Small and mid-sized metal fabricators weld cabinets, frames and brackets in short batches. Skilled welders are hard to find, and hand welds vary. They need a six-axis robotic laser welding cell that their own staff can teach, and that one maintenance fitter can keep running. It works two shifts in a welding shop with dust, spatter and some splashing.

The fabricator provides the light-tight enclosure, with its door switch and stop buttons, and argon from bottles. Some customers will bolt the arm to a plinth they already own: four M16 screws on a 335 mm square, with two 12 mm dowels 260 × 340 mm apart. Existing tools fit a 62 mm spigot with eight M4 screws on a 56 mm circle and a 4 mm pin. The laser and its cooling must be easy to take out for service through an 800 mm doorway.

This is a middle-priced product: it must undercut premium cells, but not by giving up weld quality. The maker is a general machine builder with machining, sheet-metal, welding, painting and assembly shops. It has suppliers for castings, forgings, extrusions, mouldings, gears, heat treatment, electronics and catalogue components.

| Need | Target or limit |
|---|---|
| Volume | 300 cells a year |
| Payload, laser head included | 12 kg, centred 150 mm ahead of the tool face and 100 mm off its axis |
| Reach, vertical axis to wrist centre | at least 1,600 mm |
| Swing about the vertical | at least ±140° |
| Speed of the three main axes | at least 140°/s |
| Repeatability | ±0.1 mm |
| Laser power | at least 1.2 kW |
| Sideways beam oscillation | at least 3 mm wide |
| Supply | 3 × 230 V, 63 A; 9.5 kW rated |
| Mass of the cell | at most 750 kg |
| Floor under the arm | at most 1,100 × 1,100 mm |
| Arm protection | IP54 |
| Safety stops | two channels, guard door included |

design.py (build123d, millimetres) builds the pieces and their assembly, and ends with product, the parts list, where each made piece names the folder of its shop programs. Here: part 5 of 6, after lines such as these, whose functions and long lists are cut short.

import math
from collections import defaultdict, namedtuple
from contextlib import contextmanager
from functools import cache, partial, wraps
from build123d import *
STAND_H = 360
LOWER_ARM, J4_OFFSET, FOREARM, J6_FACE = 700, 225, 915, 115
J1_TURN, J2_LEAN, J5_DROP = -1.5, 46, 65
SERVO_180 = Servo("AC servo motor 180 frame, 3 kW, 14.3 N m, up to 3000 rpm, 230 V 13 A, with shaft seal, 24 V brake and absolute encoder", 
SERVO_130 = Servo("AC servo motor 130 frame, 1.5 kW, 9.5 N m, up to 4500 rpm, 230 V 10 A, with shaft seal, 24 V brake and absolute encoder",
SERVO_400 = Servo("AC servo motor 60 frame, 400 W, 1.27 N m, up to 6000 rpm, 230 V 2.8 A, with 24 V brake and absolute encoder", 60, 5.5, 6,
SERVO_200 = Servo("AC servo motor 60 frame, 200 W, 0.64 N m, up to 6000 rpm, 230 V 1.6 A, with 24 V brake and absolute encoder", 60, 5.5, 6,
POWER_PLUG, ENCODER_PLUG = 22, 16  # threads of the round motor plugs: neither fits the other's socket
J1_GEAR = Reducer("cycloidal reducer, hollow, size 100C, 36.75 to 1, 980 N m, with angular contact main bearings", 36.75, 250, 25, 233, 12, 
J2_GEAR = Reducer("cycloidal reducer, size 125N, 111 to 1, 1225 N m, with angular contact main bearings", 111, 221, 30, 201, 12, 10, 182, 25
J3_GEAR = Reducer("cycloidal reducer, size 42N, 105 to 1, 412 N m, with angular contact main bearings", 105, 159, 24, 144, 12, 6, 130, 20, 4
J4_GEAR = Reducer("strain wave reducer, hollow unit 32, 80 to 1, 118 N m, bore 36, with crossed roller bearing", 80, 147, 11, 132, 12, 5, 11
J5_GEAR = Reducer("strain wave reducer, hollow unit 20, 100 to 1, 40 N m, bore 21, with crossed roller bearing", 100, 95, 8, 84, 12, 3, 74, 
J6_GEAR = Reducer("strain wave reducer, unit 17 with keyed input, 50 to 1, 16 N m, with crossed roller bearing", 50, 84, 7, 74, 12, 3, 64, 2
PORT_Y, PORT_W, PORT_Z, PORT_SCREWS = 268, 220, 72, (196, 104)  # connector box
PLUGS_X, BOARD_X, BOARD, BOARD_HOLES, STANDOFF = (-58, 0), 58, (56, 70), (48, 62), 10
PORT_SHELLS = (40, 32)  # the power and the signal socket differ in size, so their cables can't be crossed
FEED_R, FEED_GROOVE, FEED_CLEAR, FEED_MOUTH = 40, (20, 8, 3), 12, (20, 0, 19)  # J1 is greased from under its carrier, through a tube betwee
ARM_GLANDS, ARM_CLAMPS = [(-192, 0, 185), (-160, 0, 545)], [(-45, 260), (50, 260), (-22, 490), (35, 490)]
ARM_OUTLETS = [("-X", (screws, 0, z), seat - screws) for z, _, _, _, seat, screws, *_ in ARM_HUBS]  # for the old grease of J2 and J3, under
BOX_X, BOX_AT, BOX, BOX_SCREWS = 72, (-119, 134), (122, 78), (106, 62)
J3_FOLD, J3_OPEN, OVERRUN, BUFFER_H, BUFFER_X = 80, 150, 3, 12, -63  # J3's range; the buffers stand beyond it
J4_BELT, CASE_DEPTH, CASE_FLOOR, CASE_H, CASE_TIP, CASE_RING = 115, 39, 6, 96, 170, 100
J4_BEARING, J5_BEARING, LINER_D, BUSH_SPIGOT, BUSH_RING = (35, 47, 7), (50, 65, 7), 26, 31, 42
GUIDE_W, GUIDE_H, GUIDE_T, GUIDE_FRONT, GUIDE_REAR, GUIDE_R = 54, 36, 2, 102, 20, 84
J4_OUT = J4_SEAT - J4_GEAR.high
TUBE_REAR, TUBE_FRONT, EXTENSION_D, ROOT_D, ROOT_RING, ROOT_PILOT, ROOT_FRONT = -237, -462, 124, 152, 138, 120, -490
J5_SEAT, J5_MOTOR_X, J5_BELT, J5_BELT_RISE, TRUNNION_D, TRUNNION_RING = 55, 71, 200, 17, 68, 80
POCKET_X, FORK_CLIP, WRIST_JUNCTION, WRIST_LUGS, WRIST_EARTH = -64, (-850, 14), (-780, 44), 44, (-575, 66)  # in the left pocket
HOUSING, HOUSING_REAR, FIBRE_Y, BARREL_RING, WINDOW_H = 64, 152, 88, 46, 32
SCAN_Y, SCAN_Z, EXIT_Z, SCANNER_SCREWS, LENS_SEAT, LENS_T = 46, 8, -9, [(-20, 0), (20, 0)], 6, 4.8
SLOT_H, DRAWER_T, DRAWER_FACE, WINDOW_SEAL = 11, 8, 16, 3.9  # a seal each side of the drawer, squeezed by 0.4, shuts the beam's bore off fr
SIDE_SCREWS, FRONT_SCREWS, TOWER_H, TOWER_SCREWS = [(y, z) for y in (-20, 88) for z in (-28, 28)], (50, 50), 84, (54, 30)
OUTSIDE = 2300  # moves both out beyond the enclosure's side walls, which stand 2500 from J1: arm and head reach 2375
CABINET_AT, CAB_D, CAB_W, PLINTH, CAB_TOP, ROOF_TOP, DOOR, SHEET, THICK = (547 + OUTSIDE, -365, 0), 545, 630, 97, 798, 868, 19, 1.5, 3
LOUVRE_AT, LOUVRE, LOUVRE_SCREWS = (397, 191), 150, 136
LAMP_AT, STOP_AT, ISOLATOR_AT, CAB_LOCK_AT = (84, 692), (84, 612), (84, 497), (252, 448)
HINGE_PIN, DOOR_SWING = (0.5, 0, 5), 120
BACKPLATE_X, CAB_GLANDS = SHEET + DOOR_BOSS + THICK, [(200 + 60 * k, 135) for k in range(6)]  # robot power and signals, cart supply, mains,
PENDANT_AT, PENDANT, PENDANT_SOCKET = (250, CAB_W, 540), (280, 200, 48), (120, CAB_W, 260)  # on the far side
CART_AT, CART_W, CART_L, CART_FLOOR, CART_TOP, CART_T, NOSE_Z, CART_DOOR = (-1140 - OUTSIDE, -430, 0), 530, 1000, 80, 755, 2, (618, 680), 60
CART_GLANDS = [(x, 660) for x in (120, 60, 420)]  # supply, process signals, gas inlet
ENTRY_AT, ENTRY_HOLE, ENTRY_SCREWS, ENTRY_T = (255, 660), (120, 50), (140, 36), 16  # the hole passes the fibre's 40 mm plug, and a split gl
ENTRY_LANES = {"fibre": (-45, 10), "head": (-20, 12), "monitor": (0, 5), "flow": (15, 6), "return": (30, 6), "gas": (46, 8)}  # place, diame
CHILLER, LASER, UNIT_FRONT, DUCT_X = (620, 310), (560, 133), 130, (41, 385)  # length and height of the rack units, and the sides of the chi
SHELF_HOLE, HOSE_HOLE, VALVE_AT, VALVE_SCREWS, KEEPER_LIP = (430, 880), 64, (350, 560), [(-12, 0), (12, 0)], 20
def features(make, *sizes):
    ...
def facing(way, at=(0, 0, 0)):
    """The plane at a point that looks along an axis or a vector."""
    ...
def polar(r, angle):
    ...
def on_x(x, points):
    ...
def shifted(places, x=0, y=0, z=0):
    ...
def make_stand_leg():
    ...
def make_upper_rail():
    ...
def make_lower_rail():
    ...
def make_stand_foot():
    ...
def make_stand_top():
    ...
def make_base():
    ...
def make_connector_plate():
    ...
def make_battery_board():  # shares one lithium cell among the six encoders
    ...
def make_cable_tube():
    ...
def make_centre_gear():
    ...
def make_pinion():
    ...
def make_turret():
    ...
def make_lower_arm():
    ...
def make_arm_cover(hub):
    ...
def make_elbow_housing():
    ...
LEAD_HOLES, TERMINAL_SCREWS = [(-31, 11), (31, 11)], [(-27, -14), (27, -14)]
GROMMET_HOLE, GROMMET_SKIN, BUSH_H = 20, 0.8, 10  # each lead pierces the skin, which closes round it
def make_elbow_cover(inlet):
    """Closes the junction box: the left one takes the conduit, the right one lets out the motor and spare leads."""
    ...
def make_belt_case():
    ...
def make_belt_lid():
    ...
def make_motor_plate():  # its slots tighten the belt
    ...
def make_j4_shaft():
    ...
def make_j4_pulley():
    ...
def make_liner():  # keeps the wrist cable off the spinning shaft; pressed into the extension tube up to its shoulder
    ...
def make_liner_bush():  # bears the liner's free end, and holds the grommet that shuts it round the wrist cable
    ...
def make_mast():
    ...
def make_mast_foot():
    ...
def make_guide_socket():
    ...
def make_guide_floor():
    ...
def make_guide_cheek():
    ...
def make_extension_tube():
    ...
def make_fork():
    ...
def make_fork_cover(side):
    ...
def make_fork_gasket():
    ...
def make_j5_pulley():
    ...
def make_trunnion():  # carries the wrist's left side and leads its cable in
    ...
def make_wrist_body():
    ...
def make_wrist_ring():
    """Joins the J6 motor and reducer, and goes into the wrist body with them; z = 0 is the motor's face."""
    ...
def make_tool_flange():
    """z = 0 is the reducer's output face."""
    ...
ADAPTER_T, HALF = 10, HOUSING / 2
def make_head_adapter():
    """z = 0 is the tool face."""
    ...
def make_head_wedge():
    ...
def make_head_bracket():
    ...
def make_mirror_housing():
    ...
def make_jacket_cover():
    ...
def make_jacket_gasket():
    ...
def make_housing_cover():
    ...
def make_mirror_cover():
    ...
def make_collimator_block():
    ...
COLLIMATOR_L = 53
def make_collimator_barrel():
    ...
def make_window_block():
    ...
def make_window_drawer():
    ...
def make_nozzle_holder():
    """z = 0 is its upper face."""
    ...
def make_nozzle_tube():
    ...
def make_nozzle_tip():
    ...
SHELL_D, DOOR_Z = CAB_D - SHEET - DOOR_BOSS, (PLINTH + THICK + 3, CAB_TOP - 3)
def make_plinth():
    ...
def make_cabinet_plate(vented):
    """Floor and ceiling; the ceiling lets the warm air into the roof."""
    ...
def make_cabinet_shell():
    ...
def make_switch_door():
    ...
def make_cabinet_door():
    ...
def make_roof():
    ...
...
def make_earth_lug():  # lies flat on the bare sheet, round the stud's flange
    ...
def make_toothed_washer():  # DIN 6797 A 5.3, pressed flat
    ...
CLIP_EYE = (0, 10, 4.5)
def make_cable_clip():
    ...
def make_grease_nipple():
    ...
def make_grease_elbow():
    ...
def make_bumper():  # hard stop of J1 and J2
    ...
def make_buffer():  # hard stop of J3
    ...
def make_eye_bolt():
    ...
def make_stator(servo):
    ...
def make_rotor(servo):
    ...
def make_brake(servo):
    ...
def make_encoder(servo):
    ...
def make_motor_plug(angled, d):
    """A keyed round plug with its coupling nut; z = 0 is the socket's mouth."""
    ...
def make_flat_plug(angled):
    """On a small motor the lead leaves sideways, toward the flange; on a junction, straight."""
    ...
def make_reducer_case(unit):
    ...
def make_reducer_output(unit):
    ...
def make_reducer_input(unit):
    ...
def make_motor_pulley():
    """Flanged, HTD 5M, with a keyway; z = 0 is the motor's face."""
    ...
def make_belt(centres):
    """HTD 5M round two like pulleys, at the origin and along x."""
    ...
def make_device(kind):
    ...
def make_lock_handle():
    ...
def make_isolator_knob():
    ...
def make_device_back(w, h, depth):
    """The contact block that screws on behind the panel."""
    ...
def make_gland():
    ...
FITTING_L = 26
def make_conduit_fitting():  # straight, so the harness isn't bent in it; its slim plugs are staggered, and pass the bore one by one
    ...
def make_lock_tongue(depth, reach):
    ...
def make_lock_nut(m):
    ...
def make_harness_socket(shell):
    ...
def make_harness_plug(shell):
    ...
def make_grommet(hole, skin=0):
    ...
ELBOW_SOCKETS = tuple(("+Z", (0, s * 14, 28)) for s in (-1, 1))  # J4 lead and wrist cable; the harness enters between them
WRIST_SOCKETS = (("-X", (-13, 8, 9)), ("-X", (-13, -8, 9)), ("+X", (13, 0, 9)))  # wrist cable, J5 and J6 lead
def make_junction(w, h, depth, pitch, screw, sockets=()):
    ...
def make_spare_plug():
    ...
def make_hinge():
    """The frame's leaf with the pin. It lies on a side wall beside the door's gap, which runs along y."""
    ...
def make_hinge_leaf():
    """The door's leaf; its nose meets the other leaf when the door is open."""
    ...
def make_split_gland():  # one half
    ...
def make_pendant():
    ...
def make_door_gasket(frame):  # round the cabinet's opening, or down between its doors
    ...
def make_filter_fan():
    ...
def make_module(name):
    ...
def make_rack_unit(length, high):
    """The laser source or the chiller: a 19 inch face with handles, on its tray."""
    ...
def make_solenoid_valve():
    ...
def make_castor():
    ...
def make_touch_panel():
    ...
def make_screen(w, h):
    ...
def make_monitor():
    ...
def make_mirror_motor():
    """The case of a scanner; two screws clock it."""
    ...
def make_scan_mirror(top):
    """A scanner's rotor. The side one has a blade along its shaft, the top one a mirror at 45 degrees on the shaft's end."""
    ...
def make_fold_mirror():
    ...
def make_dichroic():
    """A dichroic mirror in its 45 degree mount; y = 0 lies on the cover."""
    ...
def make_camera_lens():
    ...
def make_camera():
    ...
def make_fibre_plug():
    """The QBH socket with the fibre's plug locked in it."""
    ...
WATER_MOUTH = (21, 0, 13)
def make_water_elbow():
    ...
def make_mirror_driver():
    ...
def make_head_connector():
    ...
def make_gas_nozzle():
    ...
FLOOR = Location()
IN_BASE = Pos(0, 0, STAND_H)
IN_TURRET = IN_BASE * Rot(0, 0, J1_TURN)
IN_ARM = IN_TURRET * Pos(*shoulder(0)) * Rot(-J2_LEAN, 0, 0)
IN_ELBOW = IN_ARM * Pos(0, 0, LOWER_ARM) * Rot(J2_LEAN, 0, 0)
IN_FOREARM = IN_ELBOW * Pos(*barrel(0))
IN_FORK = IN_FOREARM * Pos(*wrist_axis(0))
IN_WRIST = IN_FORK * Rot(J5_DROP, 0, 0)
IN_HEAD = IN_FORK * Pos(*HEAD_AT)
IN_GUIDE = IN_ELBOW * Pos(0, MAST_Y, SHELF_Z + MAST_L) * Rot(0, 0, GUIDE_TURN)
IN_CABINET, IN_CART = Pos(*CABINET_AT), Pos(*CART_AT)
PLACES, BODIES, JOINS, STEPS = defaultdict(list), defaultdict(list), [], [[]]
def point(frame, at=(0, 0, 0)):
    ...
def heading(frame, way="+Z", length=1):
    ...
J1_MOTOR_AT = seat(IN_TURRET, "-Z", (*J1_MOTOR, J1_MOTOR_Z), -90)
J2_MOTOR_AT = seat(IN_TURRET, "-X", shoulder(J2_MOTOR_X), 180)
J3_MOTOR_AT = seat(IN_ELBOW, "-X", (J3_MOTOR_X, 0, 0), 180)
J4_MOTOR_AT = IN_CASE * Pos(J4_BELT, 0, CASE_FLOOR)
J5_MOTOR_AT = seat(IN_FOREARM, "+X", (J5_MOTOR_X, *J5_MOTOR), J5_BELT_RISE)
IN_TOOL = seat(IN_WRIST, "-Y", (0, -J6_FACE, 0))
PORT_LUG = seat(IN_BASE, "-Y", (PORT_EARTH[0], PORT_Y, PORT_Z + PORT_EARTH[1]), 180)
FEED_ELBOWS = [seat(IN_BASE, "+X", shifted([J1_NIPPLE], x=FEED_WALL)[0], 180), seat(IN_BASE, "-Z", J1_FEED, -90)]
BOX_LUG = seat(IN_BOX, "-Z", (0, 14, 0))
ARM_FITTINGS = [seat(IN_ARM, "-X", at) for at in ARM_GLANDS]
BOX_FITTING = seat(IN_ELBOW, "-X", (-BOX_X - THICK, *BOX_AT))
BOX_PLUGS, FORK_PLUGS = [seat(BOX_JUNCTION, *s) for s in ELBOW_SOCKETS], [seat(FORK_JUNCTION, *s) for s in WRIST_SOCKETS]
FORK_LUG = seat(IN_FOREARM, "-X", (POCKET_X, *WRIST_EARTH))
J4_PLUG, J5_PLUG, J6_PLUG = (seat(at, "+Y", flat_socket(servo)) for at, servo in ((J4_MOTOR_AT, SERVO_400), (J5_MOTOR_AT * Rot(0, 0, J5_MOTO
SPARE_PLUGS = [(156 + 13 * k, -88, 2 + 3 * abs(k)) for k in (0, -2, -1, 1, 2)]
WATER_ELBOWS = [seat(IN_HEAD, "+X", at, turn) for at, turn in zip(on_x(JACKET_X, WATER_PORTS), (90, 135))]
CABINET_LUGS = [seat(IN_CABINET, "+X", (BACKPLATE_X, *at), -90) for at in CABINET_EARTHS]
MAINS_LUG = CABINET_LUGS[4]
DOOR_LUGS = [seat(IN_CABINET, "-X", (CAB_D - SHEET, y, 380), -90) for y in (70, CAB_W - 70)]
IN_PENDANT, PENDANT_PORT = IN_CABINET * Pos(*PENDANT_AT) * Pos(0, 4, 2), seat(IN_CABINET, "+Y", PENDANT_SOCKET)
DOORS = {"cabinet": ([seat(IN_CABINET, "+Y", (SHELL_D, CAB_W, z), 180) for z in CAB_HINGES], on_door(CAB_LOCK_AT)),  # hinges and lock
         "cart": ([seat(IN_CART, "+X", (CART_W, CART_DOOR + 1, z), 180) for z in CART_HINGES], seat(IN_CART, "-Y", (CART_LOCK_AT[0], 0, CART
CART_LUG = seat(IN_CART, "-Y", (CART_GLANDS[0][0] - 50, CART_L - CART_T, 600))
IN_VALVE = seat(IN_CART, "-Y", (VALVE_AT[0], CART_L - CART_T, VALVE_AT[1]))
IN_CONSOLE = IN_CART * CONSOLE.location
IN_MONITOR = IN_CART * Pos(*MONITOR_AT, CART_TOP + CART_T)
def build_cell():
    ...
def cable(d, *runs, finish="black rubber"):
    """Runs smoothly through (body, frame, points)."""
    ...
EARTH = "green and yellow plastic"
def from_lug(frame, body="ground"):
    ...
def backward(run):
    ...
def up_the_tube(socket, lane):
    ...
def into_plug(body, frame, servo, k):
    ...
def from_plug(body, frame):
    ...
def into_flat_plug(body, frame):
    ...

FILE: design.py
def robot_cables():
    turret, elbow, arm, forearm = (lambda *points, at=at: (*at, points) for at in (("turret", IN_TURRET), ("elbow", IN_ELBOW), ("lower arm", IN_ARM), ("forearm", IN_FOREARM)))
    low, high, inlet = ((body, at, [(0, 0, 8), (0, 0, FITTING_L)]) for body, at in zip(("lower arm", "lower arm", "elbow"), (*ARM_FITTINGS, BOX_FITTING)))
    front_exit, rear_exit = ([(x, BOX_AT[0] + u, BOX_AT[1] + v) for x in (64, 80)] for u, v in LEAD_HOLES)
    rear_exit.insert(0, (50, BOX_AT[0] + LEAD_HOLES[1][0] / 2, BOX_AT[1] - 1))  # these leads start on the junction's top
    beside = lambda points, dy, dz: shifted(points, y=dy, z=dz)
    power = up_the_tube(0, 180), turret((-28, -4, 310), (-76, -10, 326), (-122, -40, 320), (-124, -82, 316), (-92, -104, 314), (-78, -104, 314))
    over_j2 = turret((-78, -104, 344), (-125, -104, 344), (-205, -104, 364), (-268, -142, 402), (-298, -220, 422), (-302, -287, 474), (-302, -252, 540), (-296, -150, 598), (-268, -70, 638)), backward(low)
    up_the_arm = arm(ARM_GLANDS[0], (-172, 0, 186), (-143, 0, 199), (-130, 0, 232), (-126, 0, 380), (-106, 0, 468), (-104, 0, 504), (-117, 0, 533), (-146, 0, 545), ARM_GLANDS[1])
    # Both ends lie along the joint's axis and turn in their glands, so the loop only opens and closes: it is 620 long, and needs 490 where they are farthest apart
    over_j3 = high, arm((-250, 22, 565), (-296, 70, 625)), elbow((-304, 16, -20), (-276, -48, 56), (-222, -118, 100), (-160, -124, 130)), backward(inlet)
    into_box = elbow((-BOX_X - THICK, *BOX_AT), (-50, *BOX_AT), (0, BOX_AT[0], 124))
    through_j4 = (elbow(*beside(front_exit, 2.5, -1), (104, -128, 160), (100, -70, 166), (84, -10, 166), (70, 12, 186), (52, 22, 210), (32, 23, 223), (15, 18, J4_OFFSET), (4, 7, J4_OFFSET), (0, -8, J4_OFFSET)),
                  forearm((0, -24, 0), (0, -60, 0), (0, J4_OUT - 20, 0), (0, TUBE_FRONT, 4), (-10, -540, 30), (-30, -620, 52)))
    j4_lead, wrist_lead = ((from_plug("elbow", at), elbow(*shifted(loop, y=BOX_AT[0], z=BOX_AT[1]))) for at, loop in zip(BOX_PLUGS, (
        [(10, 14, -12), (-4, 12, 4), (0, -6, 17), (12, -28, 15), (34, -36, 12)], [(8, -15, -13), (-16, -18, 0), (-18, -22, 27), (4, -26, 39), (26, -28, 28), (46, -28, 13)])))
    to_j6 = (forearm(*on_x(POCKET_X - CLIP_EYE[2], [(FORK_CLIP[0] + s, FORK_CLIP[1] + CLIP_EYE[1]) for s in (8, -6)]), (-84, -882, 12), (-84, -906, 3), (-68, -FOREARM, 0)),
             ("wrist", IN_WRIST, [(-48, 0, 4), (-36, 0, 18), (-30, 0, 33), (-14, -4, 37)]))
    from_nipple, from_deck = (("ground", at, [FEED_MOUTH, *shifted([FEED_MOUTH], x=25)]) for at in FEED_ELBOWS)
    return [
        cable(4, from_lug(PORT_LUG), ("ground", IN_BASE, [(PLUGS_X[0] - 4, PORT_Y - 26, PORT_Z + 22), (PLUGS_X[0], PORT_Y - 11, PORT_Z + 10)]), finish=EARTH),
        cable(4, from_lug(PORT_LUG), (*power[0][:2], power[0][2][1:]), power[1], *over_j2, up_the_arm, *over_j3, into_box, backward(from_lug(BOX_LUG, "elbow")), finish=EARTH),
        cable(5, ("ground", IN_BASE, [(BOARD_X + 19, PORT_Y - 16, PORT_Z + 4), (BOARD_X + 14, PORT_Y - 38, PORT_Z + 4), (30, PORT_Y - 44, PORT_Z + 6), (12, PORT_Y - 30, PORT_Z + 6), (10, PORT_Y - 11, PORT_Z + 6)])),  # encoder batteries
        cable(12, *power),  # arm harness, power
        cable(10, up_the_tube(1, 240), turret((-22, -16, 302), (-76, -24, 308), (-114, -44, 304), (-114, -72, 306), (-92, -86, 314), (-78, -86, 314))),  # arm harness, signals
        cable(10, up_the_tube(0, 120), turret((-14, 13, 320), (-56, 16, 384), (-80, 50, 434), (-82, 130, 440), (-84, 176, 408), (-83, 184, 372)), into_plug("turret", J1_MOTOR_AT, SERVO_130, 0)),
        cable(7, up_the_tube(1, 60), turret((4, 16, 320), (-24, 22, 390), (-62, 44, 444), (-84, 105, 452), (-85, 144, 446)), into_plug("turret", J1_MOTOR_AT, SERVO_130, 1)),
        cable(12, up_the_tube(0, 0), turret((24, 4, 315), (62, 50, 372), (72, 112, 410), (70, 110, 455), (60, 30, 510)), into_plug("turret", J2_MOTOR_AT, SERVO_180, 0)),
        cable(7, up_the_tube(1, 300), turret((14, -10, 315), (44, 30, 348), (70, 100, 360), (80, 128, 395), (86, 108, 440), (112, 40, 490), (140, -30, 516)), into_plug("turret", J2_MOTOR_AT, SERVO_180, 1)),
        cable(24, *over_j2), cable(14, up_the_arm), cable(24, *over_j3), cable(14, into_box, elbow((44, BOX_AT[0], 120))),  # conduits, and the harness between them
        cable(7, elbow(*beside(rear_exit, 3, 0), (100, -62, 128), (96, -10, 92), (102, 50, 76), (108, 80, 56)), into_plug("elbow", J3_MOTOR_AT, SERVO_130, 0)),
        cable(5, elbow(*beside(rear_exit, -2, -3.5), (108, -70, 122), (112, -10, 76), (150, 44, 66), (184, 58, 58)), into_plug("elbow", J3_MOTOR_AT, SERVO_130, 1)),
        cable(5, elbow(*beside(rear_exit, -3, 3), (125, -82, 146), (156, -88, 120), (162, -88, 60), (156, -88, 20), SPARE_PLUGS[0])),  # spare lead for tools
        *[cable(3, elbow((162, -88, 60), ((x + 162) / 2, y, 34), (x, y, z + 8), (x, y, z))) for x, y, z in SPARE_PLUGS[1:]],
        cable(5, *j4_lead, elbow(*beside(front_exit, -4, 1), (108, -140, 142), (J4_BELT, -104, 158), (J4_BELT, -102, 180)), into_flat_plug("elbow", J4_PLUG)),  # J4 motor, brake and encoder
        cable(8, *wrist_lead, *through_j4, forearm((-50, -670, 58), (-70, -715, 54)), backward(from_plug("forearm", FORK_PLUGS[0]))),  # wrist cable
        cable(5, from_plug("forearm", FORK_PLUGS[1]), forearm((-70, -722, 42), (-48, -684, 48), (0, -664, 50), (22, -674, 60)), into_flat_plug("forearm", J5_PLUG)),
        cable(5, from_plug("forearm", FORK_PLUGS[2]), *to_j6, into_flat_plug("wrist", J6_PLUG)),
        cable(3, from_lug(BOX_LUG, "elbow"), *through_j4, forearm((-46, -642, 60), (-70, -636, 64)), backward(from_lug(FORK_LUG, "forearm")), finish=EARTH),  # the wrist cable's earth core
        cable(6, from_nipple, backward(from_deck), finish="white plastic")]  # J1's grease tube, polyamide 6 x 1


SLEEVE_START, SLEEVE_END = (CART_AT[0] + ENTRY_AT[0], 780, 640), (0, FIBRE_Y, 268)
# A service loop lies loose on the floor behind the stand: the sleeve is 7.1 m from the enclosure's wall to the mast's guide, which is never more than 5 m away
SLEEVE_LOOP = shifted([(-890, 960, 530), (-915, 1060, 290), (-940, 1200, 70), (-930, 1440, 21), (-740, 1580, 21)], x=-OUTSIDE) + [(x, 1580, 21) for x in (-2700, -1900, -1000, -200, 300)]
SLEEVE_LOOP += [(500, 1380, 21), (300, 1180, 21), (-200, 1180, 21), (-440, 1100, 21), (-560, 900, 30), (-650, 690, 190), (-694, 620, 463), (-684, 605, 721), (-593, 575, 879)]


def terminal(panel, name, k=0, side=-1):
    y, z = panel.places[name][k]
    return panel.x + MODULES[name][2], y, z + side * MODULES[name][1] / 4


def wire(frame, d, a, b, x):
    """From one terminal to another, in a bow that stands out to x."""
    return cable(d, ("ground", frame, [a, *[(x, s * a[1] + (1 - s) * b[1], s * a[2] + (1 - s) * b[2]) for s in (0.8, 0.2)], b]))


def cart_cables():
    cart, valve = (lambda *points, at=at: ("ground", at, points) for at in (IN_CART, IN_VALVE))
    at, link = partial(terminal, CART_PANEL), partial(wire, IN_CART)
    leaving = lambda name, side=-1: cart(at(name, side=side), *shifted([at(name, side=side)], x=30))
    source = lambda x, z=540: cart((x, UNIT_FRONT + LASER[0] + 30, z), (x, UNIT_FRONT + LASER[0], z))
    out = lambda lane: cart(*[(ENTRY_AT[0] + ENTRY_LANES[lane][0], CART_L + y, ENTRY_AT[1]) for y in (-20, -4, ENTRY_T + 2, 36)])
    to_head = lambda lane, *runs, finish="black rubber": cable(ENTRY_LANES[lane][1], *runs, out(lane), ("ground", FLOOR, [SLEEVE_START]), finish=finish)
    chiller = lambda u, v: cart(*[(SHELF_HOLE[0] + u, y, z) for y, z in ((UNIT_FRONT + CHILLER[0], 280 + v), (840 + v / 2, 320), (SHELF_HOLE[1] + v, 400), (SHELF_HOLE[1] + v, 460))])
    return [to_head("fibre", backward(source(ENTRY_AT[0] + ENTRY_LANES["fibre"][0], 566)), finish="yellow plastic"),
            to_head("head", leaving("Process controller", 1), cart((200, 520, 690), (232, 800, 670))),
            *[to_head(lane, chiller(u, 14), cart((400 + u, 890, 570), (300 + u, 920, 645)), finish="white plastic") for lane, u in (("flow", -7), ("return", 7))],
            to_head("gas", valve((-36, 0, 16), (-62, 14, 30), (-58, 64, 60)), finish="#b9bbbd plastic"),
            cable(10, valve((36, 0, 16), (70, 14, 30), (84, 64, 60)), cart(*[(CART_GLANDS[2][0], CART_L + y, z) for y, z in ((-20, 660), (30, 660), (100, 560), (110, 60), (200, 5), (420, 5))]), finish="#b9bbbd plastic"),  # from the bottle
            *[cable(10, chiller(u, -6), cart((SHELF_HOLE[0] + u, 800, 495)), source(SHELF_HOLE[0] + u, 495), finish="blue plastic") for u in (-16, 16)],  # water to and from the source
            *[link(d, at("Terminal block", side=1), at(name, side=1), x) for d, name, x in ((10, "Source breaker", 130), (8, "Chiller breaker", 145), (6, "Control breaker", 160))],
            cable(12, leaving("Source breaker"), cart((160, 780, 600), (150, 756, 550)), source(150)),
            cable(10, leaving("Chiller breaker"), cart((300, 790, 620), (420, 860, 540)), backward(chiller(0, -6))),
            *[link(6, at("Control breaker"), at(name), x) for name, x in (("Camera supply", 145), ("Scanner supply", 165), ("Power supply", 185))],
            *[link(5, at(name, side=1), at("Process controller", side=1), x) for name, x in (("Power supply", 165), ("Scanner supply", 175), ("Camera supply", 185))],
            cable(8, leaving("Process controller"), cart((230, 520, 610), (280, 710, 600), (280, 746, 566)), source(280)),  # beam on, power, faults
            cable(4, leaving("Process controller"), cart((260, 520, 600), (400, 800, 590)), backward(chiller(0, -19))),  # flow switch
            cable(4, leaving("Process controller"), cart((250, 520, 620), (VALVE_AT[0], 780, 590)), valve((0, 0, 100), (0, 0, 58))),
            cable(6, leaving("Process controller"), cart((220, 330, 620), (265, 210, 630)), ("ground", IN_CONSOLE, [(0, 0, -30), (0, 0, 0)])),
            *[cable(5, leaving("Process controller"), cart((150, 340, 610), (CART_W / 2 + u, 230, 605), (CART_W / 2 + u, 178, 630)), ("ground", IN_CONSOLE, [(u, v, -CART_T - 44)])) for u, v in (KEY_AT, BUTTON_AT)],
            cable(5, leaving("Camera supply", 1), cart((230, 780, 700)), out("monitor"), cart((ENTRY_AT[0], CART_L + 56, 700), (ENTRY_AT[0] - 10, CART_L + 30, 750)),
                  ("ground", IN_MONITOR, [(-40, 530, 4), (-10, 300, 4), (0, 110, 16), (0, 64, 40)]))]


def process_cables():
    head = lambda *points: ("flange", IN_HEAD, points)
    nipple = lambda side, z=0: (14 * side, FIBRE_Y - 8 * side, HALF + TOWER_H + COLLIMATOR_L + 56 + z)
    jacket = lambda k: ("flange", WATER_ELBOWS[k], [*shifted([WATER_MOUTH], x=14), WATER_MOUTH])
    sleeve = cable(42, ("ground", FLOOR, [SLEEVE_START, *SLEEVE_LOOP, (-400, 525, 1062)]),
                   ("elbow", IN_ELBOW, [(-240, 165, -118), (-76, 140, 60), (-32, 112, 319), (-30, 124, 594)]),
                   ("elbow", IN_GUIDE, [(0, GUIDE_REAR + GUIDE_R + 24, -GUIDE_R - 12), (0, 96, -8), (0, GUIDE_REAR, 24), (0, -GUIDE_FRONT + 14, 25), (0, -GUIDE_FRONT - 34, -14)]),
                   ("elbow", IN_ELBOW, [(46, -126, 880), (40, -170, 747), (40, -216, 643), (44, -313, 515), (70, -410, 400)]),
                   ("forearm", IN_FOREARM, [(128, -535, 92), (137, -600, 22), (137, -701, -10), (137, -830, 9), (130, -940, 60)]),
                   ("flange", IN_FORK, [(50, -64, 128), (26, -135, 176), (12, -192, 182), (2, -230, 130)]), head((0, FIBRE_Y, 300), SLEEVE_END), finish="#77787c plastic")
    side = GUIDE_W / 2 + GUIDE_T + 1.5
    half = [(side - 4, -2), (side + 0.5, 2), (side + 0.5, GUIDE_H - 3), (side - 3, GUIDE_H + 3), (10, 46)]
    ties = [cable(3, ("elbow", IN_GUIDE, [(x, y, z) for x, z in [(0, -2), *half, *[(-x, z) for x, z in half[::-1]], (0, -2)]]), finish="black plastic") for y in (-80, -40)]  # hold the sleeve in its guide
    return [sleeve, *ties,
            cable(10, head(SLEEVE_END, (0, FIBRE_Y, HALF + TOWER_H + COLLIMATOR_L + 80)), finish="yellow plastic"),  # fibre
            cable(6, head(nipple(-1, 55), nipple(-1)), finish="white plastic"),  # cooling water: to the fibre's plug, on to the jacket, and back
            cable(6, head(nipple(1), nipple(1, 10), (32, 82, 256), (50, 84, 232), (50, 86, 120)), jacket(0), finish="white plastic"),
            cable(6, head((8, 98, 280), (34, 96, 200), (46, 64, 90), (51, 52, 40)), jacket(1), finish="white plastic"),
            cable(8, head((12, 80, 280), (38, 72, 200), (60, 76, 96), (65, 74, 15), (66, 90, -28), (68, 136, -47), (70, 193, -33), (72, 222, 8), (74, 195, 48), (74, 134, 66), (70, 78, 54),
                          (62, 52, 14), (45, 52, -40), (14, 50, -68), (0, 46, -97), (0, 42, -108)), finish="#b9bbbd plastic"),  # shield gas
            cable(6, head((-8, 74, 275), (-10, 50, 254), (-10, 12, 236), (-10, -10, 205), (-10, -12, HALF + 134))),  # camera
            cable(3, head((6, 72, 275), (8, 52, 215), (8, 36, 196), (8, 16, 214), (8, 1, 200), (8, 0, HALF + 134))),
            cable(10, head((8, 102, 280), (18, 119, 199), (18, 130, 130), (14, 134, HALF + 53))),  # mirror driver
            cable(5, head((-8, 134, HALF + 53), (-16, 130, 108), (-34, 92, 122), (-16, 52, 120), (-4, SCAN_Y, 110), (0, SCAN_Y, HALF + 62))),
            cable(5, head((-28, 134, 60), (-60, 132, 56), (-104, 116, 30), (-116, 96, 12), (-HALF - 66, FIBRE_Y, SCAN_Z))),
            cable(5, head((20, 150, 62), (34, 164, 70), (45, 170, 64), (45, 170, 52)))]

def cabinet_cables():
    inside, right, floor, left, cart = (lambda *points, frame=frame: ("ground", frame, points) for frame in (IN_CABINET, Pos(OUTSIDE, 0, 0), FLOOR, Pos(-OUTSIDE, 0, 0), IN_CART))
    across = lambda y, z: [(x, y, z) for x in (2600, 2300, 1400, 200, -1000, -2100, -2600)]  # behind the stand, from wall to wall
    at, link = partial(terminal, CABINET_PANEL), partial(wire, IN_CABINET)
    behind = lambda place, depth: (CAB_D - SHEET - 12 - depth, *place)
    out = lambda k: [(60, *CAB_GLANDS[k]), (0, *CAB_GLANDS[k]), (-24, *CAB_GLANDS[k])]
    into_cart = lambda k: cart(*[(CART_GLANDS[k][0], CART_L + y, CART_GLANDS[k][1]) for y in (30, -20)])
    drives = range(len(CABINET_PANEL.places["Servo drive"]))
    to_robot = [(inside((150, CAB_GLANDS[k][0], 150), *out(k)),
                 right((x, y + 70, 100), (x + 10, 150, 14 + 20 * k), (516, 280, 12 + 20 * k), (520, 520, 12 + 20 * k)),
                 floor(*[(u, 640 + 24 * k, 12) for u in (2600, 2300, 1500, 800, 420, 300)], (80 + PLUGS_X[k], 620, 90), (PLUGS_X[k], 520, 330),
                       (PLUGS_X[k], 410, STAND_H + PORT_Z - 6), (PLUGS_X[k], PORT_Y + THICK + 72, STAND_H + PORT_Z))) for k, x, y in ((0, 450, -165), (1, 474, -105))]
    to_cart = (inside((170, 325, 175), *out(2)), right((488, -10, 110), (512, 150, 10), (530, 280, 10), (562, 400, 10), (560, 600, 10)), floor(*across(760, 10)),
               left((-500, 760, 10), (-720, 760, 26), (-860, 760, 90), (-1010, 740, 300), (-1020, 680, 600)), into_cart(0))
    to_process = (inside((170, 430, 175), *out(4)), right((496, 110, 120), (524, 230, 30), (552, 300, 8), (578, 400, 6), (576, 610, 6)), floor(*across(780, 6)),
                  left((-500, 780, 6), (-720, 780, 20), (-880, 780, 90), (-1066, 750, 300), (-1080, 680, 600)), into_cart(1))
    to_mains = inside(*out(3)), right((476, 70, 120), (510, 230, 64), (570, 340, 30), (620, 560, 9), (760, 900, 9))
    to_pendant = inside((200, CAB_W - 90, 300), (PENDANT_SOCKET[0], CAB_W - 50, PENDANT_SOCKET[2]), (PENDANT_SOCKET[0], CAB_W - 14, PENDANT_SOCKET[2]))
    earth = lambda k, *runs: cable(4, from_lug(CABINET_LUGS[k]), *runs, finish=EARTH)
    return [*[cable(18, inside((240, y, 520), (230, y, 250)), *run) for (y, _), run in zip(CAB_GLANDS, to_robot)],
            cable(18, inside(behind(ISOLATOR_AT, 52), (440, 90, 490), (380, 150, 380), (200, 330, 160)), *to_mains),
            cable(16, inside(at("Cart breaker"), (190, 390, 230)), *to_cart, cart((130, 880, 655), terminal(CART_PANEL, "Terminal block"))),
            cable(5, inside(at("Safety relay"), (210, 380, 380), (200, 340, 230)), *to_cart, cart((110, 930, 600), (100, 820, 545), (100, UNIT_FRONT + LASER[0], 530))),  # the laser's interlock shares the supply's sheath
            cable(10, inside(at("Signal module"), (170, 310, 390), (220, 400, 260)), *to_process, cart((130, 920, 700), (200, 800, 725), (200, 520, 725), (120, 434, 700), terminal(CART_PANEL, "Process controller", side=1))),
            cable(10, inside(at("Safety relay"), (200, 440, 380), (190, 495, 190), *out(5)), right((500, 170, 120), (530, 270, 70), (600, 360, 10), (680, 560, 5), (800, 860, 5))),  # to the guard's switch and stop buttons
            *[cable(6, inside(at(name), *shifted([at(name)], x=x), (x + 130, 480, 370)), to_pendant) for name, x in (("Motion controller", 90), ("Safety relay", 40))],
            cable(8, ("ground", PENDANT_PORT, [(0, 0, 72), (0, 0, 90)]), inside((130, CAB_W + 150, 170), *[(200 + u, CAB_W + 180 + v, 5 + 1.5 * k) for k in range(60) for u, v in [polar(130, 180 - 60 * k)]],
                                                                              (50, CAB_W + 80, 200), (40, CAB_W + 40, 520)),
                  ("ground", IN_PENDANT, [(-PENDANT[0] / 2 - x, PENDANT[2] / 2, 50) for x in (24, 0)])),  # the pendant's lead, coiled on the floor
            earth(0, inside((120, 80, 220), (400, 40, 320)), backward(from_lug(DOOR_LUGS[0]))), earth(2, inside((150, 200, 200)), *to_robot[0]),
            earth(1, inside((130, 90, 240), (220, 60, 480), (240, 90, 590), at("Servo drive"))),
            earth(3, inside((160, 290, 200)), *to_cart, backward(from_lug(CART_LUG))), cable(6, from_lug(MAINS_LUG), inside((110, 340, 165)), *to_mains, finish=EARTH),
            earth(5, inside((160, 400, 190), (330, CAB_W - 120, 250), (400, CAB_W - 85, 235), (435, CAB_W - 70, 150), (480, CAB_W - 60, 160), (495, CAB_W - 60, 270)),
                  backward(from_lug(DOOR_LUGS[1], "cabinet door"))),  # it hangs in a loop that pays out as the door opens
            earth(6, inside((130, 440, 185), (150, 520, 225), at("Mains filter"))), earth(6, inside((140, 340, 220), (175, 345, 380), at("Power supply"))),
            cable(4, from_lug(CART_LUG), cart((125, 920, 610), (110, 846, 645), terminal(CART_PANEL, "Terminal block")), finish=EARTH),
            link(14, behind(ISOLATOR_AT, 52), at("Main breaker", side=1), 330), link(14, at("Main breaker"), at("Mains filter"), 170),
            *[link(d, at("Mains filter", side=1), at(name, side=1), x) for d, name, x in ((12, "Drive breaker", 180), (12, "Cart breaker", 160), (6, "Control breaker", 140))],
            link(12, at("Drive breaker"), at("Contactor", 1), 200), link(10, at("Contactor", 1, 1), at("Contactor", 0, 1), 150),
            link(6, at("Control breaker"), at("Power supply"), 220),
            *[link(6, at("Power supply", side=1), at(name, side=1), x) for name, x in (("Motion controller", 190), ("Signal module", 165), ("Safety relay", 175))],
            link(6, at("Motion controller"), at("Signal module"), 140),
            *[link(5, at("Safety relay", side=1), at("Contactor", k), 170 + 15 * k) for k in (0, 1)],  # a coil on each channel
            link(5, at("Safety relay"), behind(STOP_AT, 32), 360),
            link(5, at("Power supply"), behind(LAMP_AT, 32), 380), link(10, at("Brake resistor", side=1), at("Servo drive"), 250),
            cable(5, inside(at("Control breaker"), (200, 400, 220), (360, 130, 195), (LOUVRE_AT[0], 70, LOUVRE_AT[1]), (LOUVRE_AT[0], 46, LOUVRE_AT[1]))),
            link(10, at("Contactor"), at("Servo drive", 5, 1), 260), link(6, at("Motion controller"), at("Servo drive", 0, 1), 280),
            link(6, at("Power supply", side=1), at("Servo drive", 5), 235), link(5, at("Safety relay", side=1), at("Servo drive", 5), 250),  # 24 V for logic and brakes; safe torque off
            *[link(10, at("Servo drive", k, 1), at("Servo drive", k + 1, 1), 240) for k in drives[:-1]],  # from drive to drive: mains, earth and DC link
            *[link(8, at("Servo drive", k), at("Servo drive", k + 1), 232) for k in drives[:-1]],  # and bus, 24 V and both channels of safe torque off
            *[cable(8, inside(at("Servo drive", k), (245, 0.8 * at("Servo drive", k)[1] + 0.2 * y, 588), (246, y, 550), (240, y, 520))) for k in drives for y, _ in CAB_GLANDS[:2]]]


# ================================================================ the product
STEEL, SHEET_STEEL, ZINC_SHEET, ALLOY, CAST_ALLOY, HEAD_GREY = "mild steel S235", "steel DC01", "galvanised steel DX51D", "aluminium 6061-T6", "aluminium A356", "#85878a paint"
SERVO_SHARES = {"stator": 0.55, "rotor": 0.2, "brake": 0.18, "encoder": 0.07}  # of the motor's mass
SCANNERS = [f"galvanometer scanner motor with {mirror}, 15 V 2 A, 0.01 N m" for mirror in ("blade mirror", "45 degree end mirror")]
WOBBLE = {"Side mirror": 0.25, "Top mirror": 0.5}  # degrees each way: either swings the focus by 1.75
ISOLATOR = "door-mounted main isolator with lockable handle, 3 poles, 400 V 63 A"
HINGE, LOCK = "cabinet hinge 41 x 38, opens to 120 degrees", "flush swing handle lock 30 x 112, quarter turn"
DEVICES = {"lamp": "pilot lamp 22 mm, green, 24 V 0.5 W",
           "stop": "mushroom emergency stop for a 22 mm hole, 42 mm head, twist release, 2 NC",
           "key": "key selector switch 22 mm, 24 V 3 A",
           "button": "push button 22 mm, 24 V 3 A"}
Axle = namedtuple("Axle", "name on moves frame way low high speed rated peak motor")
# The ranges are those of the bare arm. The controller's work zone keeps lower arm, mast, head and sleeve off the stand and off the arm itself: on this stand J2 stays under 140 degrees forward.
# The peak torques are for emergency stops. In programmed moves J2 is held to 450 degrees a second squared: J1's main bearing then takes 1970 of its 2450 N m, and J4's 395 of its 580 N m.
# The payload may ask 40 N m of J4 and J5, and 16 N m of J6.
AXES = [Axle("J1", "ground", "turret", IN_BASE, "+Z", -165 - J1_TURN, 165 - J1_TURN, 160, 980, 2450, "Servo 130 {}-1"),
        Axle("J2", "turret", "lower arm", IN_ARM, "+X", J2_LEAN - 105, J2_LEAN + 155, 160, 1200, 3000, "Servo 180 {}-1"),
        Axle("J3", "lower arm", "elbow", IN_ELBOW, "+X", -J3_OPEN - J2_LEAN, J3_FOLD - J2_LEAN, 169, 412, 1029, "Servo 130 {}-2"),
        Axle("J4", "elbow", "forearm", IN_FOREARM, "-Y", -190, 190, 301, 70, 210, "Servo 400 {}-1"),
        Axle("J5", "forearm", "wrist", IN_FORK, "+X", -90 - J5_DROP, 110 - J5_DROP, 342, 40, 82, "Servo 400 {}-2"),
        Axle("J6", "wrist", "flange", IN_TOOL, "+Z", -210, 210, 708, 16, 34, "Servo 200 {}-1")]
SPINNERS = [("J1 gear", "turret", IN_TURRET, "+Z"), ("J1 rotor", "turret", J1_MOTOR_AT, "-Z"), ("J2 rotor", "turret", IN_ARM, "+X"), ("J3 rotor", "elbow", IN_ELBOW, "+X"),
            ("J4 shaft", "elbow", IN_FOREARM, "-Y"), ("J4 rotor", "elbow", J4_MOTOR_AT, "-Z"), ("J5 input", "forearm", IN_FORK, "+X"), ("J5 rotor", "forearm", J5_MOTOR_AT, "+Z"),
            ("J6 rotor", "wrist", IN_TOOL, "+Z")]


def threads(make, *sizes):
    found = []
    for f in features(make, *sizes):
        for at in f["places"] if f["kind"] in ("tap", "thread") else ():
            end = facing(f["way"], at).offset(-f["depth"]).origin
            found.append({"male": f["kind"] == "thread", "d": f["d"], "pitch": f["pitch"], "from": [round(v, 3) for v in at], "to": [round(v, 3) for v in end]})
    return {"threads": found} if found else {}


def made(folder, material, finish, *make):
    return {"folder": folder, "material": material, "finish": finish, **(threads(*make) if make else {})}


def bought(name, finish, grams, *make, material=STEEL):
    return {"bought": name, "finish": finish, "material": material, "grams": grams, **(threads(*make) if make else {})}


def servo_part(part, make, servo):
    return bought(servo.name, "steel" if part == "rotor" else "aluminium" if part == "stator" and servo.frame < 100 else "black paint", round(servo.grams * SERVO_SHARES[part]), make, servo)


def reducer_part(k, make, unit):
    return bought(unit.name, "blackened steel", unit.grams[k], make, unit, material="bearing steel 100Cr6")


def door_joints(case):
    (hinge, _), lock = DOORS[case]
    return [{"name": case + " door", "type": "hinge", "on": "ground", "moves": case + " door", "at": point(hinge, HINGE_PIN), "axis": [0, 0, 1], "range": [0, DOOR_SWING], "after": {case + " lock": -90}, "holds_by": "hand"},
            {"name": case + " lock", "type": "hinge", "on": case + " door", "moves": case + " lock", "at": point(lock), "axis": heading(lock), "range": [-90, 0], "holds_by": "hand"}]


def geared(follows, joint, ratio):
    return {"follows": follows, "drive": joint, "ratio": ratio, "between": [f"{joint} reducer input-1", f"{joint} reducer output-1"], "unit": True}


if __name__ == "__main__":
    build_cell()
    assembly = Compound(children=[
        *[at * make_stand_top() for at in PLACES["Stand top"]],  # Stand top
        *[at * make_stand_leg() for at in PLACES["Stand leg"]],  # Stand leg
        *[at * make_upper_rail() for at in PLACES["Upper rail"]],  # Upper rail
        *[at * make_lower_rail() for at in PLACES["Lower rail"]],  # Lower rail
        *[at * make_stand_foot() for at in PLACES["Stand foot"]],  # Stand foot
        *[at * make_base() for at in PLACES["Base"]],  # Base
        *[at * make_connector_plate() for at in PLACES["Connector plate"]],  # Connector plate
        *[at * make_battery_board() for at in PLACES["Battery board"]],  # Battery board
        *[at * make_cable_tube() for at in PLACES["Cable tube"]],  # Cable tube
        *[at * make_centre_gear() for at in PLACES["Centre gear"]],  # Centre gear
        *[at * make_pinion() for at in PLACES["Pinion"]],  # Pinion
        *[at * make_turret() for at in PLACES["Turret"]],  # Turret
        *[at * make_lower_arm() for at in PLACES["Lower arm"]],  # Lower arm
        *[at * make_arm_cover(0) for at in PLACES["Shoulder cap"]],  # Shoulder cap
        *[at * make_arm_cover(1) for at in PLACES["Elbow cap"]],  # Elbow cap
        *[at * make_elbow_housing() for at in PLACES["Elbow housing"]],  # Elbow housing
        *[at * make_elbow_cover(True) for at in PLACES["Inlet cover"]],  # Inlet cover
        *[at * make_elbow_cover(False) for at in PLACES["Junction cover"]],  # Junction cover
        *[at * make_belt_case() for at in PLACES["Belt case"]],  # Belt case
        *[at * make_belt_lid() for at in PLACES["Belt lid"]],  # Belt lid
        *[at * make_motor_plate() for at in PLACES["Motor plate"]],  # Motor plate
        *[at * make_j4_shaft() for at in PLACES["J4 shaft"]],  # J4 shaft
        *[at * make_j4_pulley() for at in PLACES["J4 pulley"]],  # J4 pulley
        *[at * make_liner() for at in PLACES["Liner"]],  # Liner
        *[at * make_liner_bush() for at in PLACES["Liner bush"]],  # Liner bush
        *[at * make_mast_foot() for at in PLACES["Mast foot"]],  # Mast foot
        *[at * make_mast() for at in PLACES["Mast"]],  # Mast
        *[at * make_guide_socket() for at in PLACES["Guide socket"]],  # Guide socket
        *[at * make_guide_floor() for at in PLACES["Guide floor"]],  # Guide floor
        *[at * make_guide_cheek() for at in PLACES["Guide cheek"]],  # Guide cheek
        *[at * make_extension_tube() for at in PLACES["Extension tube"]],  # Extension tube
        *[at * make_fork() for at in PLACES["Fork"]],  # Fork
        *[at * make_fork_cover(1) for at in PLACES["Right fork cover"]],  # Right fork cover
        *[at * make_fork_cover(-1) for at in PLACES["Left fork cover"]],  # Left fork cover
        *[at * make_fork_gasket() for at in PLACES["Fork gasket"]],  # Fork gasket
        *[at * make_j5_pulley() for at in PLACES["J5 pulley"]],  # J5 pulley
        *[at * make_trunnion() for at in PLACES["Trunnion"]],  # Trunnion
        *[at * make_wrist_body() for at in PLACES["Wrist body"]],  # Wrist body
        *[at * make_wrist_ring() for at in PLACES["Wrist ring"]],  # Wrist ring
        *[at * make_tool_flange() for at in PLACES["Tool flange"]],  # Tool flange
        *[at * make_head_adapter() for at in PLACES["Head adapter"]],  # Head adapter
        *[at * make_head_wedge() for at in PLACES["Head wedge"]],  # Head wedge
        *[at * make_head_bracket() for at in PLACES["Head bracket"]],  # Head bracket
        *[at * make_mirror_housing() for at in PLACES["Mirror housing"]],  # Mirror housing
        *[at * make_housing_cover() for at in PLACES["Housing cover"]],  # Housing cover
        *[at * make_mirror_cover() for at in PLACES["Mirror cover"]],  # Mirror cover
        *[at * make_jacket_cover() for at in PLACES["Jacket cover"]],  # Jacket cover
        *[at * make_jacket_gasket() for at in PLACES["Jacket gasket"]],  # Jacket gasket
        *[at * make_collimator_block() for at in PLACES["Collimator block"]],  # Collimator block
        *[at * make_collimator_barrel() for at in PLACES["Collimator barrel"]],  # Collimator barrel
        *[at * make_window_block() for at in PLACES["Window block"]],  # Window block
        *[at * make_window_drawer() for at in PLACES["Window drawer"]],  # Window drawer
        *[at * make_nozzle_holder() for at in PLACES["Nozzle holder"]],  # Nozzle holder
        *[at * make_nozzle_tube() for at in PLACES["Nozzle tube"]],  # Nozzle tube
        *[at * make_nozzle_tip() for at in PLACES["Nozzle tip"]],  # Nozzle tip
        *[at * make_cabinet_plate(False) for at in PLACES["Cabinet floor"]],  # Cabinet floor
        *[at * make_plinth() for at in PLACES["Plinth"]],  # Plinth
        *[at * make_cabinet_shell() for at in PLACES["Cabinet shell"]],  # Cabinet shell
        *[at * make_backplate(False) for at in PLACES["Backplate"]],  # Backplate
        *[at * make_backplate(True) for at in PLACES["Cart plate"]],  # Cart plate
        *[at * make_cabinet_plate(True) for at in PLACES["Cabinet ceiling"]],  # Cabinet ceiling
        *[at * make_roof() for at in PLACES["Roof"]],  # Roof
        *[at * make_roof_end() for at in PLACES["Roof end"]],  # Roof end
        *[at * make_switch_door() for at in PLACES["Switch door"]],  # Switch door
        *[at * make_cabinet_door() for at in PLACES["Cabinet door"]],  # Cabinet door
        *[at * make_cart_tray() for at in PLACES["Cart tray"]],  # Cart tray
        *[at * make_castor_pad() for at in PLACES["Castor pad"]],  # Castor pad
        *[at * make_cart_frame() for at in PLACES["Cart frame"]],  # Cart frame
        *[at * make_cart_back() for at in PLACES["Cart back"]],  # Cart back
        *[at * make_air_duct() for at in PLACES["Air duct"]],  # Air duct
        *[at * make_console() for at in PLACES["Console"]],  # Console
        *[at * make_nose() for at in PLACES["Nose"]],  # Nose
        *[at * make_nose_top() for at in PLACES["Nose top"]],  # Nose top
        *[at * make_cart_lid() for at in PLACES["Cart lid"]],  # Cart lid
        *[at * make_side_panel() for at in PLACES["Side panel"]],  # Side panel
        *[at * make_cart_hook() for at in PLACES["Cart hook"]],  # Cart hook
        *[at * make_lock_keeper() for at in PLACES["Lock keeper"]],  # Lock keeper
        *[at * make_door_stop() for at in PLACES["Door stop"]],  # Door stop
        *[at * make_door_strip() for at in PLACES["Door strip"]],  # Door strip
        *[at * make_pendant_cradle() for at in PLACES["Pendant cradle"]],  # Pendant cradle
        *[at * make_cart_door() for at in PLACES["Cart door"]],  # Cart door
        *[at * make_stator(SERVO_180) for at in PLACES["Servo 180 stator"]],  # Servo 180 stator
        *[at * make_rotor(SERVO_180) for at in PLACES["Servo 180 rotor"]],  # Servo 180 rotor
        *[at * make_brake(SERVO_180) for at in PLACES["Servo 180 brake"]],  # Servo 180 brake
        *[at * make_encoder(SERVO_180) for at in PLACES["Servo 180 encoder"]],  # Servo 180 encoder
        *[at * make_stator(SERVO_130) for at in PLACES["Servo 130 stator"]],  # Servo 130 stator
        *[at * make_rotor(SERVO_130) for at in PLACES["Servo 130 rotor"]],  # Servo 130 rotor
        *[at * make_brake(SERVO_130) for at in PLACES["Servo 130 brake"]],  # Servo 130 brake
        *[at * make_encoder(SERVO_130) for at in PLACES["Servo 130 encoder"]],  # Servo 130 encoder
        *[at * make_stator(SERVO_400) for at in PLACES["Servo 400 stator"]],  # Servo 400 stator
        *[at * make_rotor(SERVO_400) for at in PLACES["Servo 400 rotor"]],  # Servo 400 rotor
        *[at * make_brake(SERVO_400) for at in PLACES["Servo 400 brake"]],  # Servo 400 brake
        *[at * make_encoder(SERVO_400) for at in PLACES["Servo 400 encoder"]],  # Servo 400 encoder
        *[at * make_stator(SERVO_200) for at in PLACES["Servo 200 stator"]],  # Servo 200 stator
        *[at * make_rotor(SERVO_200) for at in PLACES["Servo 200 rotor"]],  # Servo 200 rotor
        *[at * make_brake(SERVO_200) for at in PLACES["Servo 200 brake"]],  # Servo 200 brake
        *[at * make_encoder(SERVO_200) for at in PLACES["Servo 200 encoder"]],  # Servo 200 encoder
        *[at * make_reducer_case(J1_GEAR) for at in PLACES["J1 reducer case"]],  # J1 reducer case
        *[at * make_reducer_output(J1_GEAR) for at in PLACES["J1 reducer output"]],  # J1 reducer output
        *[at * make_reducer_input(J1_GEAR) for at in PLACES["J1 reducer input"]],  # J1 reducer input
        *[at * make_reducer_case(J2_GEAR) for at in PLACES["J2 reducer case"]],  # J2 reducer case
        *[at * make_reducer_output(J2_GEAR) for at in PLACES["J2 reducer output"]],  # J2 reducer output
        *[at * make_reducer_input(J2_GEAR) for at in PLACES["J2 reducer input"]],  # J2 reducer input
        *[at * make_reducer_case(J3_GEAR) for at in PLACES["J3 reducer case"]],  # J3 reducer case
        *[at * make_reducer_output(J3_GEAR) for at in PLACES["J3 reducer output"]],  # J3 reducer output
        *[at * make_reducer_input(J3_GEAR) for at in PLACES["J3 reducer input"]],  # J3 reducer input
        *[at * make_reducer_case(J4_GEAR) for at in PLACES["J4 reducer case"]],  # J4 reducer case
        *[at * make_reducer_output(J4_GEAR) for at in PLACES["J4 reducer output"]],  # J4 reducer output
        *[at * make_reducer_input(J4_GEAR) for at in PLACES["J4 reducer input"]],  # J4 reducer input
        *[at * make_reducer_case(J5_GEAR) for at in PLACES["J5 reducer case"]],  # J5 reducer case
        *[at * make_reducer_output(J5_GEAR) for at in PLACES["J5 reducer output"]],  # J5 reducer output
        *[at * make_reducer_input(J5_GEAR) for at in PLACES["J5 reducer input"]],  # J5 reducer input
        *[at * make_reducer_case(J6_GEAR) for at in PLACES["J6 reducer case"]],  # J6 reducer case
        *[at * make_reducer_output(J6_GEAR) for at in PLACES["J6 reducer output"]],  # J6 reducer output
        *[at * make_reducer_input(J6_GEAR) for at in PLACES["J6 reducer input"]],  # J6 reducer input
        *[at * make_bearing_ring(J4_BEARING, False) for at in PLACES["J4 bearing inner"]],  # J4 bearing inner
        *[at * make_bearing_ring(J4_BEARING, True) for at in PLACES["J4 bearing outer"]],  # J4 bearing outer
        *[at * make_bearing_ring(J5_BEARING, False) for at in PLACES["J5 bearing inner"]],  # J5 bearing inner
        *[at * make_bearing_ring(J5_BEARING, True) for at in PLACES["J5 bearing outer"]],  # J5 bearing outer
        *[at * make_lip_seal(60, 80, 8) for at in PLACES["Seal 60x80"]],  # Seal 60x80
        *[at * make_lip_seal(50, 72, 8) for at in PLACES["Seal 50x72"]],  # Seal 50x72
        *[at * make_lip_seal(35, 52, 7) for at in PLACES["Seal 35x52"]],  # Seal 35x52
        *[at * make_motor_pulley() for at in PLACES["Motor pulley"]],  # Motor pulley
        *[at * make_belt(J4_BELT) for at in PLACES["J4 belt"]],  # J4 belt
        *[at * make_belt(J5_BELT) for at in PLACES["J5 belt"]],  # J5 belt
        *[at * make_motor_plug(False, POWER_PLUG) for at in PLACES["Straight plug"]],  # Straight plug
        *[at * make_motor_plug(True, POWER_PLUG) for at in PLACES["Angled plug"]],  # Angled plug
        *[at * make_motor_plug(False, ENCODER_PLUG) for at in PLACES["Straight encoder plug"]],  # Straight encoder plug
        *[at * make_motor_plug(True, ENCODER_PLUG) for at in PLACES["Angled encoder plug"]],  # Angled encoder plug
        *[at * make_flat_plug(True) for at in PLACES["Flat plug"]],  # Flat plug
        *[at * make_flat_plug(False) for at in PLACES["Lead plug"]],  # Lead plug
        *[at * make_conduit_fitting() for at in PLACES["Conduit fitting"]],  # Conduit fitting
        *[at * make_harness_socket(PORT_SHELLS[0]) for at in PLACES["Harness socket"]],  # Harness socket
        *[at * make_harness_plug(PORT_SHELLS[0]) for at in PLACES["Harness plug"]],  # Harness plug
        *[at * make_harness_socket(PORT_SHELLS[1]) for at in PLACES["Signal socket"]],  # Signal socket
        *[at * make_harness_plug(PORT_SHELLS[1]) for at in PLACES["Signal plug"]],  # Signal plug
        *[at * make_lock_nut(40) for at in PLACES["Lock nut M40"]],  # Lock nut M40
        *[at * make_lock_nut(32) for at in PLACES["Lock nut M32"]],  # Lock nut M32
        *[at * make_lock_nut(25) for at in PLACES["Lock nut M25"]],  # Lock nut M25
        *[at * make_gland() for at in PLACES["Cable gland"]],  # Cable gland
        *[at * make_split_gland() for at in PLACES["Split gland"]],  # Split gland
        *[at * make_grommet(HOSE_HOLE) for at in PLACES["Hose grommet"]],  # Hose grommet
        *[at * make_grommet(GROMMET_HOLE, GROMMET_SKIN) for at in PLACES["Grommet"]],  # Grommet
        *[at * make_junction(56, 54, 30, 68, 4) for at in PLACES["Turret junction"]],  # Turret junction
        *[at * make_junction(26, 42, 28, 54, 3, ELBOW_SOCKETS) for at in PLACES["Elbow junction"]],  # Elbow junction
        *[at * make_junction(26, 32, 18, WRIST_LUGS, 4, WRIST_SOCKETS) for at in PLACES["Wrist junction"]],  # Wrist junction
        *[at * make_spare_plug() for at in PLACES["Spare plug"]],  # Spare plug
        *[at * make_standoff() for at in PLACES["Standoff"]],  # Standoff
        *[at * make_grease_nipple() for at in PLACES["Grease nipple"]],  # Grease nipple
        *[at * make_bumper() for at in PLACES["Stop bumper"]],  # Stop bumper
        *[at * make_buffer() for at in PLACES["Stop buffer"]],  # Stop buffer
        *[at * make_grease_elbow() for at in PLACES["Grease elbow"]],  # Grease elbow
        *[at * make_grease_plug() for at in PLACES["Grease plug"]],  # Grease plug
        *[at * make_hole_plug() for at in PLACES["Hole plug"]],  # Hole plug
        *[at * make_ring(0, 28, LENS_T) for at in PLACES["Collimating lens"]],  # Collimating lens
        *[at * make_ring(0, 28, LENS_T) for at in PLACES["Focusing lens"]],  # Focusing lens
        *[at * make_ring(0, 18, 3) for at in PLACES["Protective window"]],  # Protective window
        *[at * make_dichroic() for at in PLACES["Dichroic mirror"]],  # Dichroic mirror
        *[at * make_fold_mirror() for at in PLACES["Fold mirror"]],  # Fold mirror
        *[at * make_mirror_motor() for at in PLACES["Side mirror motor"]],  # Side mirror motor
        *[at * make_scan_mirror(False) for at in PLACES["Side mirror"]],  # Side mirror
        *[at * make_mirror_motor() for at in PLACES["Top mirror motor"]],  # Top mirror motor
        *[at * make_scan_mirror(True) for at in PLACES["Top mirror"]],  # Top mirror
        *[at * make_mirror_driver() for at in PLACES["Mirror driver"]],  # Mirror driver
        *[at * make_camera_lens() for at in PLACES["Camera lens"]],  # Camera lens
        *[at * make_camera() for at in PLACES["Camera"]],  # Camera
        *[at * make_fibre_plug() for at in PLACES["Fibre plug"]],  # Fibre plug
        *[at * make_gas_nozzle() for at in PLACES["Gas valve"]],  # Gas valve
        *[at * make_water_elbow() for at in PLACES["Water elbow"]],  # Water elbow
        *[at * make_head_connector() for at in PLACES["Head connector"]],  # Head connector
        *[at * make_weld_nut() for at in PLACES["Weld nut M10"]],  # Weld nut M10
        *[at * make_eye_bolt() for at in PLACES["Eye bolt"]],  # Eye bolt
        *[at * make_hinge() for at in PLACES["Hinge"]],  # Hinge
        *[at * make_hinge_leaf() for at in PLACES["Hinge leaf"]],  # Hinge leaf
        *[at * make_filter_fan() for at in PLACES["Filter fan"]],  # Filter fan
        *[at * make_device("lamp") for at in PLACES["Pilot lamp"]],  # Pilot lamp
        *[at * make_device("stop") for at in PLACES["Emergency stop"]],  # Emergency stop
        *[at * make_device("isolator") for at in PLACES["Isolator"]],  # Isolator
        *[at * make_isolator_knob() for at in PLACES["Isolator knob"]],  # Isolator knob
        *[at * make_device_back(56, 64, 52) for at in PLACES["Isolator block"]],  # Isolator block
        *[at * make_device_back(30, 40, 32) for at in PLACES["Lamp block"]],  # Lamp block
        *[at * make_device_back(30, 40, 32) for at in PLACES["Stop block"]],  # Stop block
        *[at * make_device_back(30, 40, 32) for at in PLACES["Key block"]],  # Key block
        *[at * make_device_back(30, 40, 32) for at in PLACES["Button block"]],  # Button block
        *[at * make_device("key") for at in PLACES["Key switch"]],  # Key switch
        *[at * make_device("button") for at in PLACES["Start button"]],  # Start button
        *[at * make_device("lock") for at in PLACES["Door lock"]],  # Door lock
        *[at * make_lock_handle() for at in PLACES["Lock handle"]],  # Lock handle
        *[at * make_lock_nut(22) for at in PLACES["Lock nut M22"]],  # Lock nut M22
        *[at * make_lock_tongue(CAB_D - SHELL_D + SHEET, 50) for at in PLACES["Lock tongue"]],  # Lock tongue
        *[at * make_lock_tongue(FRAME_Y + CART_T, 67) for at in PLACES["Long lock tongue"]],  # Long lock tongue
        *[at * make_door_boss() for at in PLACES["Door boss"]],  # Door boss
        *[at * make_door_boss() for at in PLACES["Plate boss"]],  # Plate boss
        *[at * make_door_gasket(True) for at in PLACES["Door gasket"]],  # Door gasket
        *[at * make_door_gasket(False) for at in PLACES["Strip gasket"]],  # Strip gasket
        *[at * make_module("Servo drive") for at in PLACES["Servo drive"]],  # Servo drive
        *[at * make_module("Motion controller") for at in PLACES["Motion controller"]],  # Motion controller
        *[at * make_module("Signal module") for at in PLACES["Signal module"]],  # Signal module
        *[at * make_pendant() for at in PLACES["Teach pendant"]],  # Teach pendant
        *[at * make_harness_socket(25) for at in PLACES["Pendant socket"]],  # Pendant socket
        *[at * make_harness_plug(25) for at in PLACES["Pendant plug"]],  # Pendant plug
        *[at * make_module("Power supply") for at in PLACES["Power supply"]],  # Power supply
        *[at * make_module("Safety relay") for at in PLACES["Safety relay"]],  # Safety relay
        *[at * make_module("Contactor") for at in PLACES["Contactor"]],  # Contactor
        *[at * make_module("Main breaker") for at in PLACES["Main breaker"]],  # Main breaker
        *[at * make_module("Drive breaker") for at in PLACES["Drive breaker"]],  # Drive breaker
        *[at * make_module("Cart breaker") for at in PLACES["Cart breaker"]],  # Cart breaker
        *[at * make_module("Control breaker") for at in PLACES["Control breaker"]],  # Control breaker
        *[at * make_module("Mains filter") for at in PLACES["Mains filter"]],  # Mains filter
        *[at * make_module("Brake resistor") for at in PLACES["Brake resistor"]],  # Brake resistor
        *[at * make_module("Process controller") for at in PLACES["Process controller"]],  # Process controller
        *[at * make_module("Scanner supply") for at in PLACES["Scanner supply"]],  # Scanner supply
        *[at * make_module("Camera supply") for at in PLACES["Camera supply"]],  # Camera supply
        *[at * make_module("Chiller breaker") for at in PLACES["Chiller breaker"]],  # Chiller breaker
        *[at * make_module("Source breaker") for at in PLACES["Source breaker"]],  # Source breaker
        *[at * make_module("Terminal block") for at in PLACES["Terminal block"]],  # Terminal block

        *[at * make_rack_unit(*LASER) for at in PLACES["Laser source"]],  # Laser source
        *[at * make_rack_unit(*CHILLER) for at in PLACES["Chiller"]],  # Chiller
        *[at * make_solenoid_valve() for at in PLACES["Solenoid valve"]],  # Solenoid valve
        *[at * make_castor() for at in PLACES["Castor"]],  # Castor
        *[at * make_touch_panel() for at in PLACES["Touch panel"]],  # Touch panel
        *[at * make_screen(180, 112) for at in PLACES["Touch screen"]],  # Touch screen
        *[at * make_monitor() for at in PLACES["Monitor"]],  # Monitor
        *[at * make_screen(182, 126) for at in PLACES["Monitor screen"]],  # Monitor screen
        *[at * make_levelling_bolt() for at in PLACES["Levelling bolt"]],  # Levelling bolt
        *[at * make_nut(16, 24, 14.8) for at in PLACES["Nut M16"]],  # Nut M16
        *[at * make_ring(4.3, 9, 0.8) for at in PLACES["Washer M4"]],  # Washer M4
        *[at * make_ring(5.3, 10, 1) for at in PLACES["Washer M5"]],  # Washer M5
        *[at * make_earth_stud() for at in PLACES["Earth stud"]],  # Earth stud
        *[at * make_nut(5, 8, 4.7) for at in PLACES["Nut M5"]],  # Nut M5
        *[at * make_earth_lug() for at in PLACES["Earth lug"]],  # Earth lug
        *[at * make_earth_lug() for at in PLACES["Mains earth lug"]],  # Mains earth lug
        *[at * make_cable_clip() for at in PLACES["Cable clip"]],  # Cable clip
        *[at * make_ring(15, 18.1, WINDOW_SEAL) for at in PLACES["Window seal"]],  # Window seal
        *[at * make_toothed_washer() for at in PLACES["Toothed washer M5"]],  # Toothed washer M5
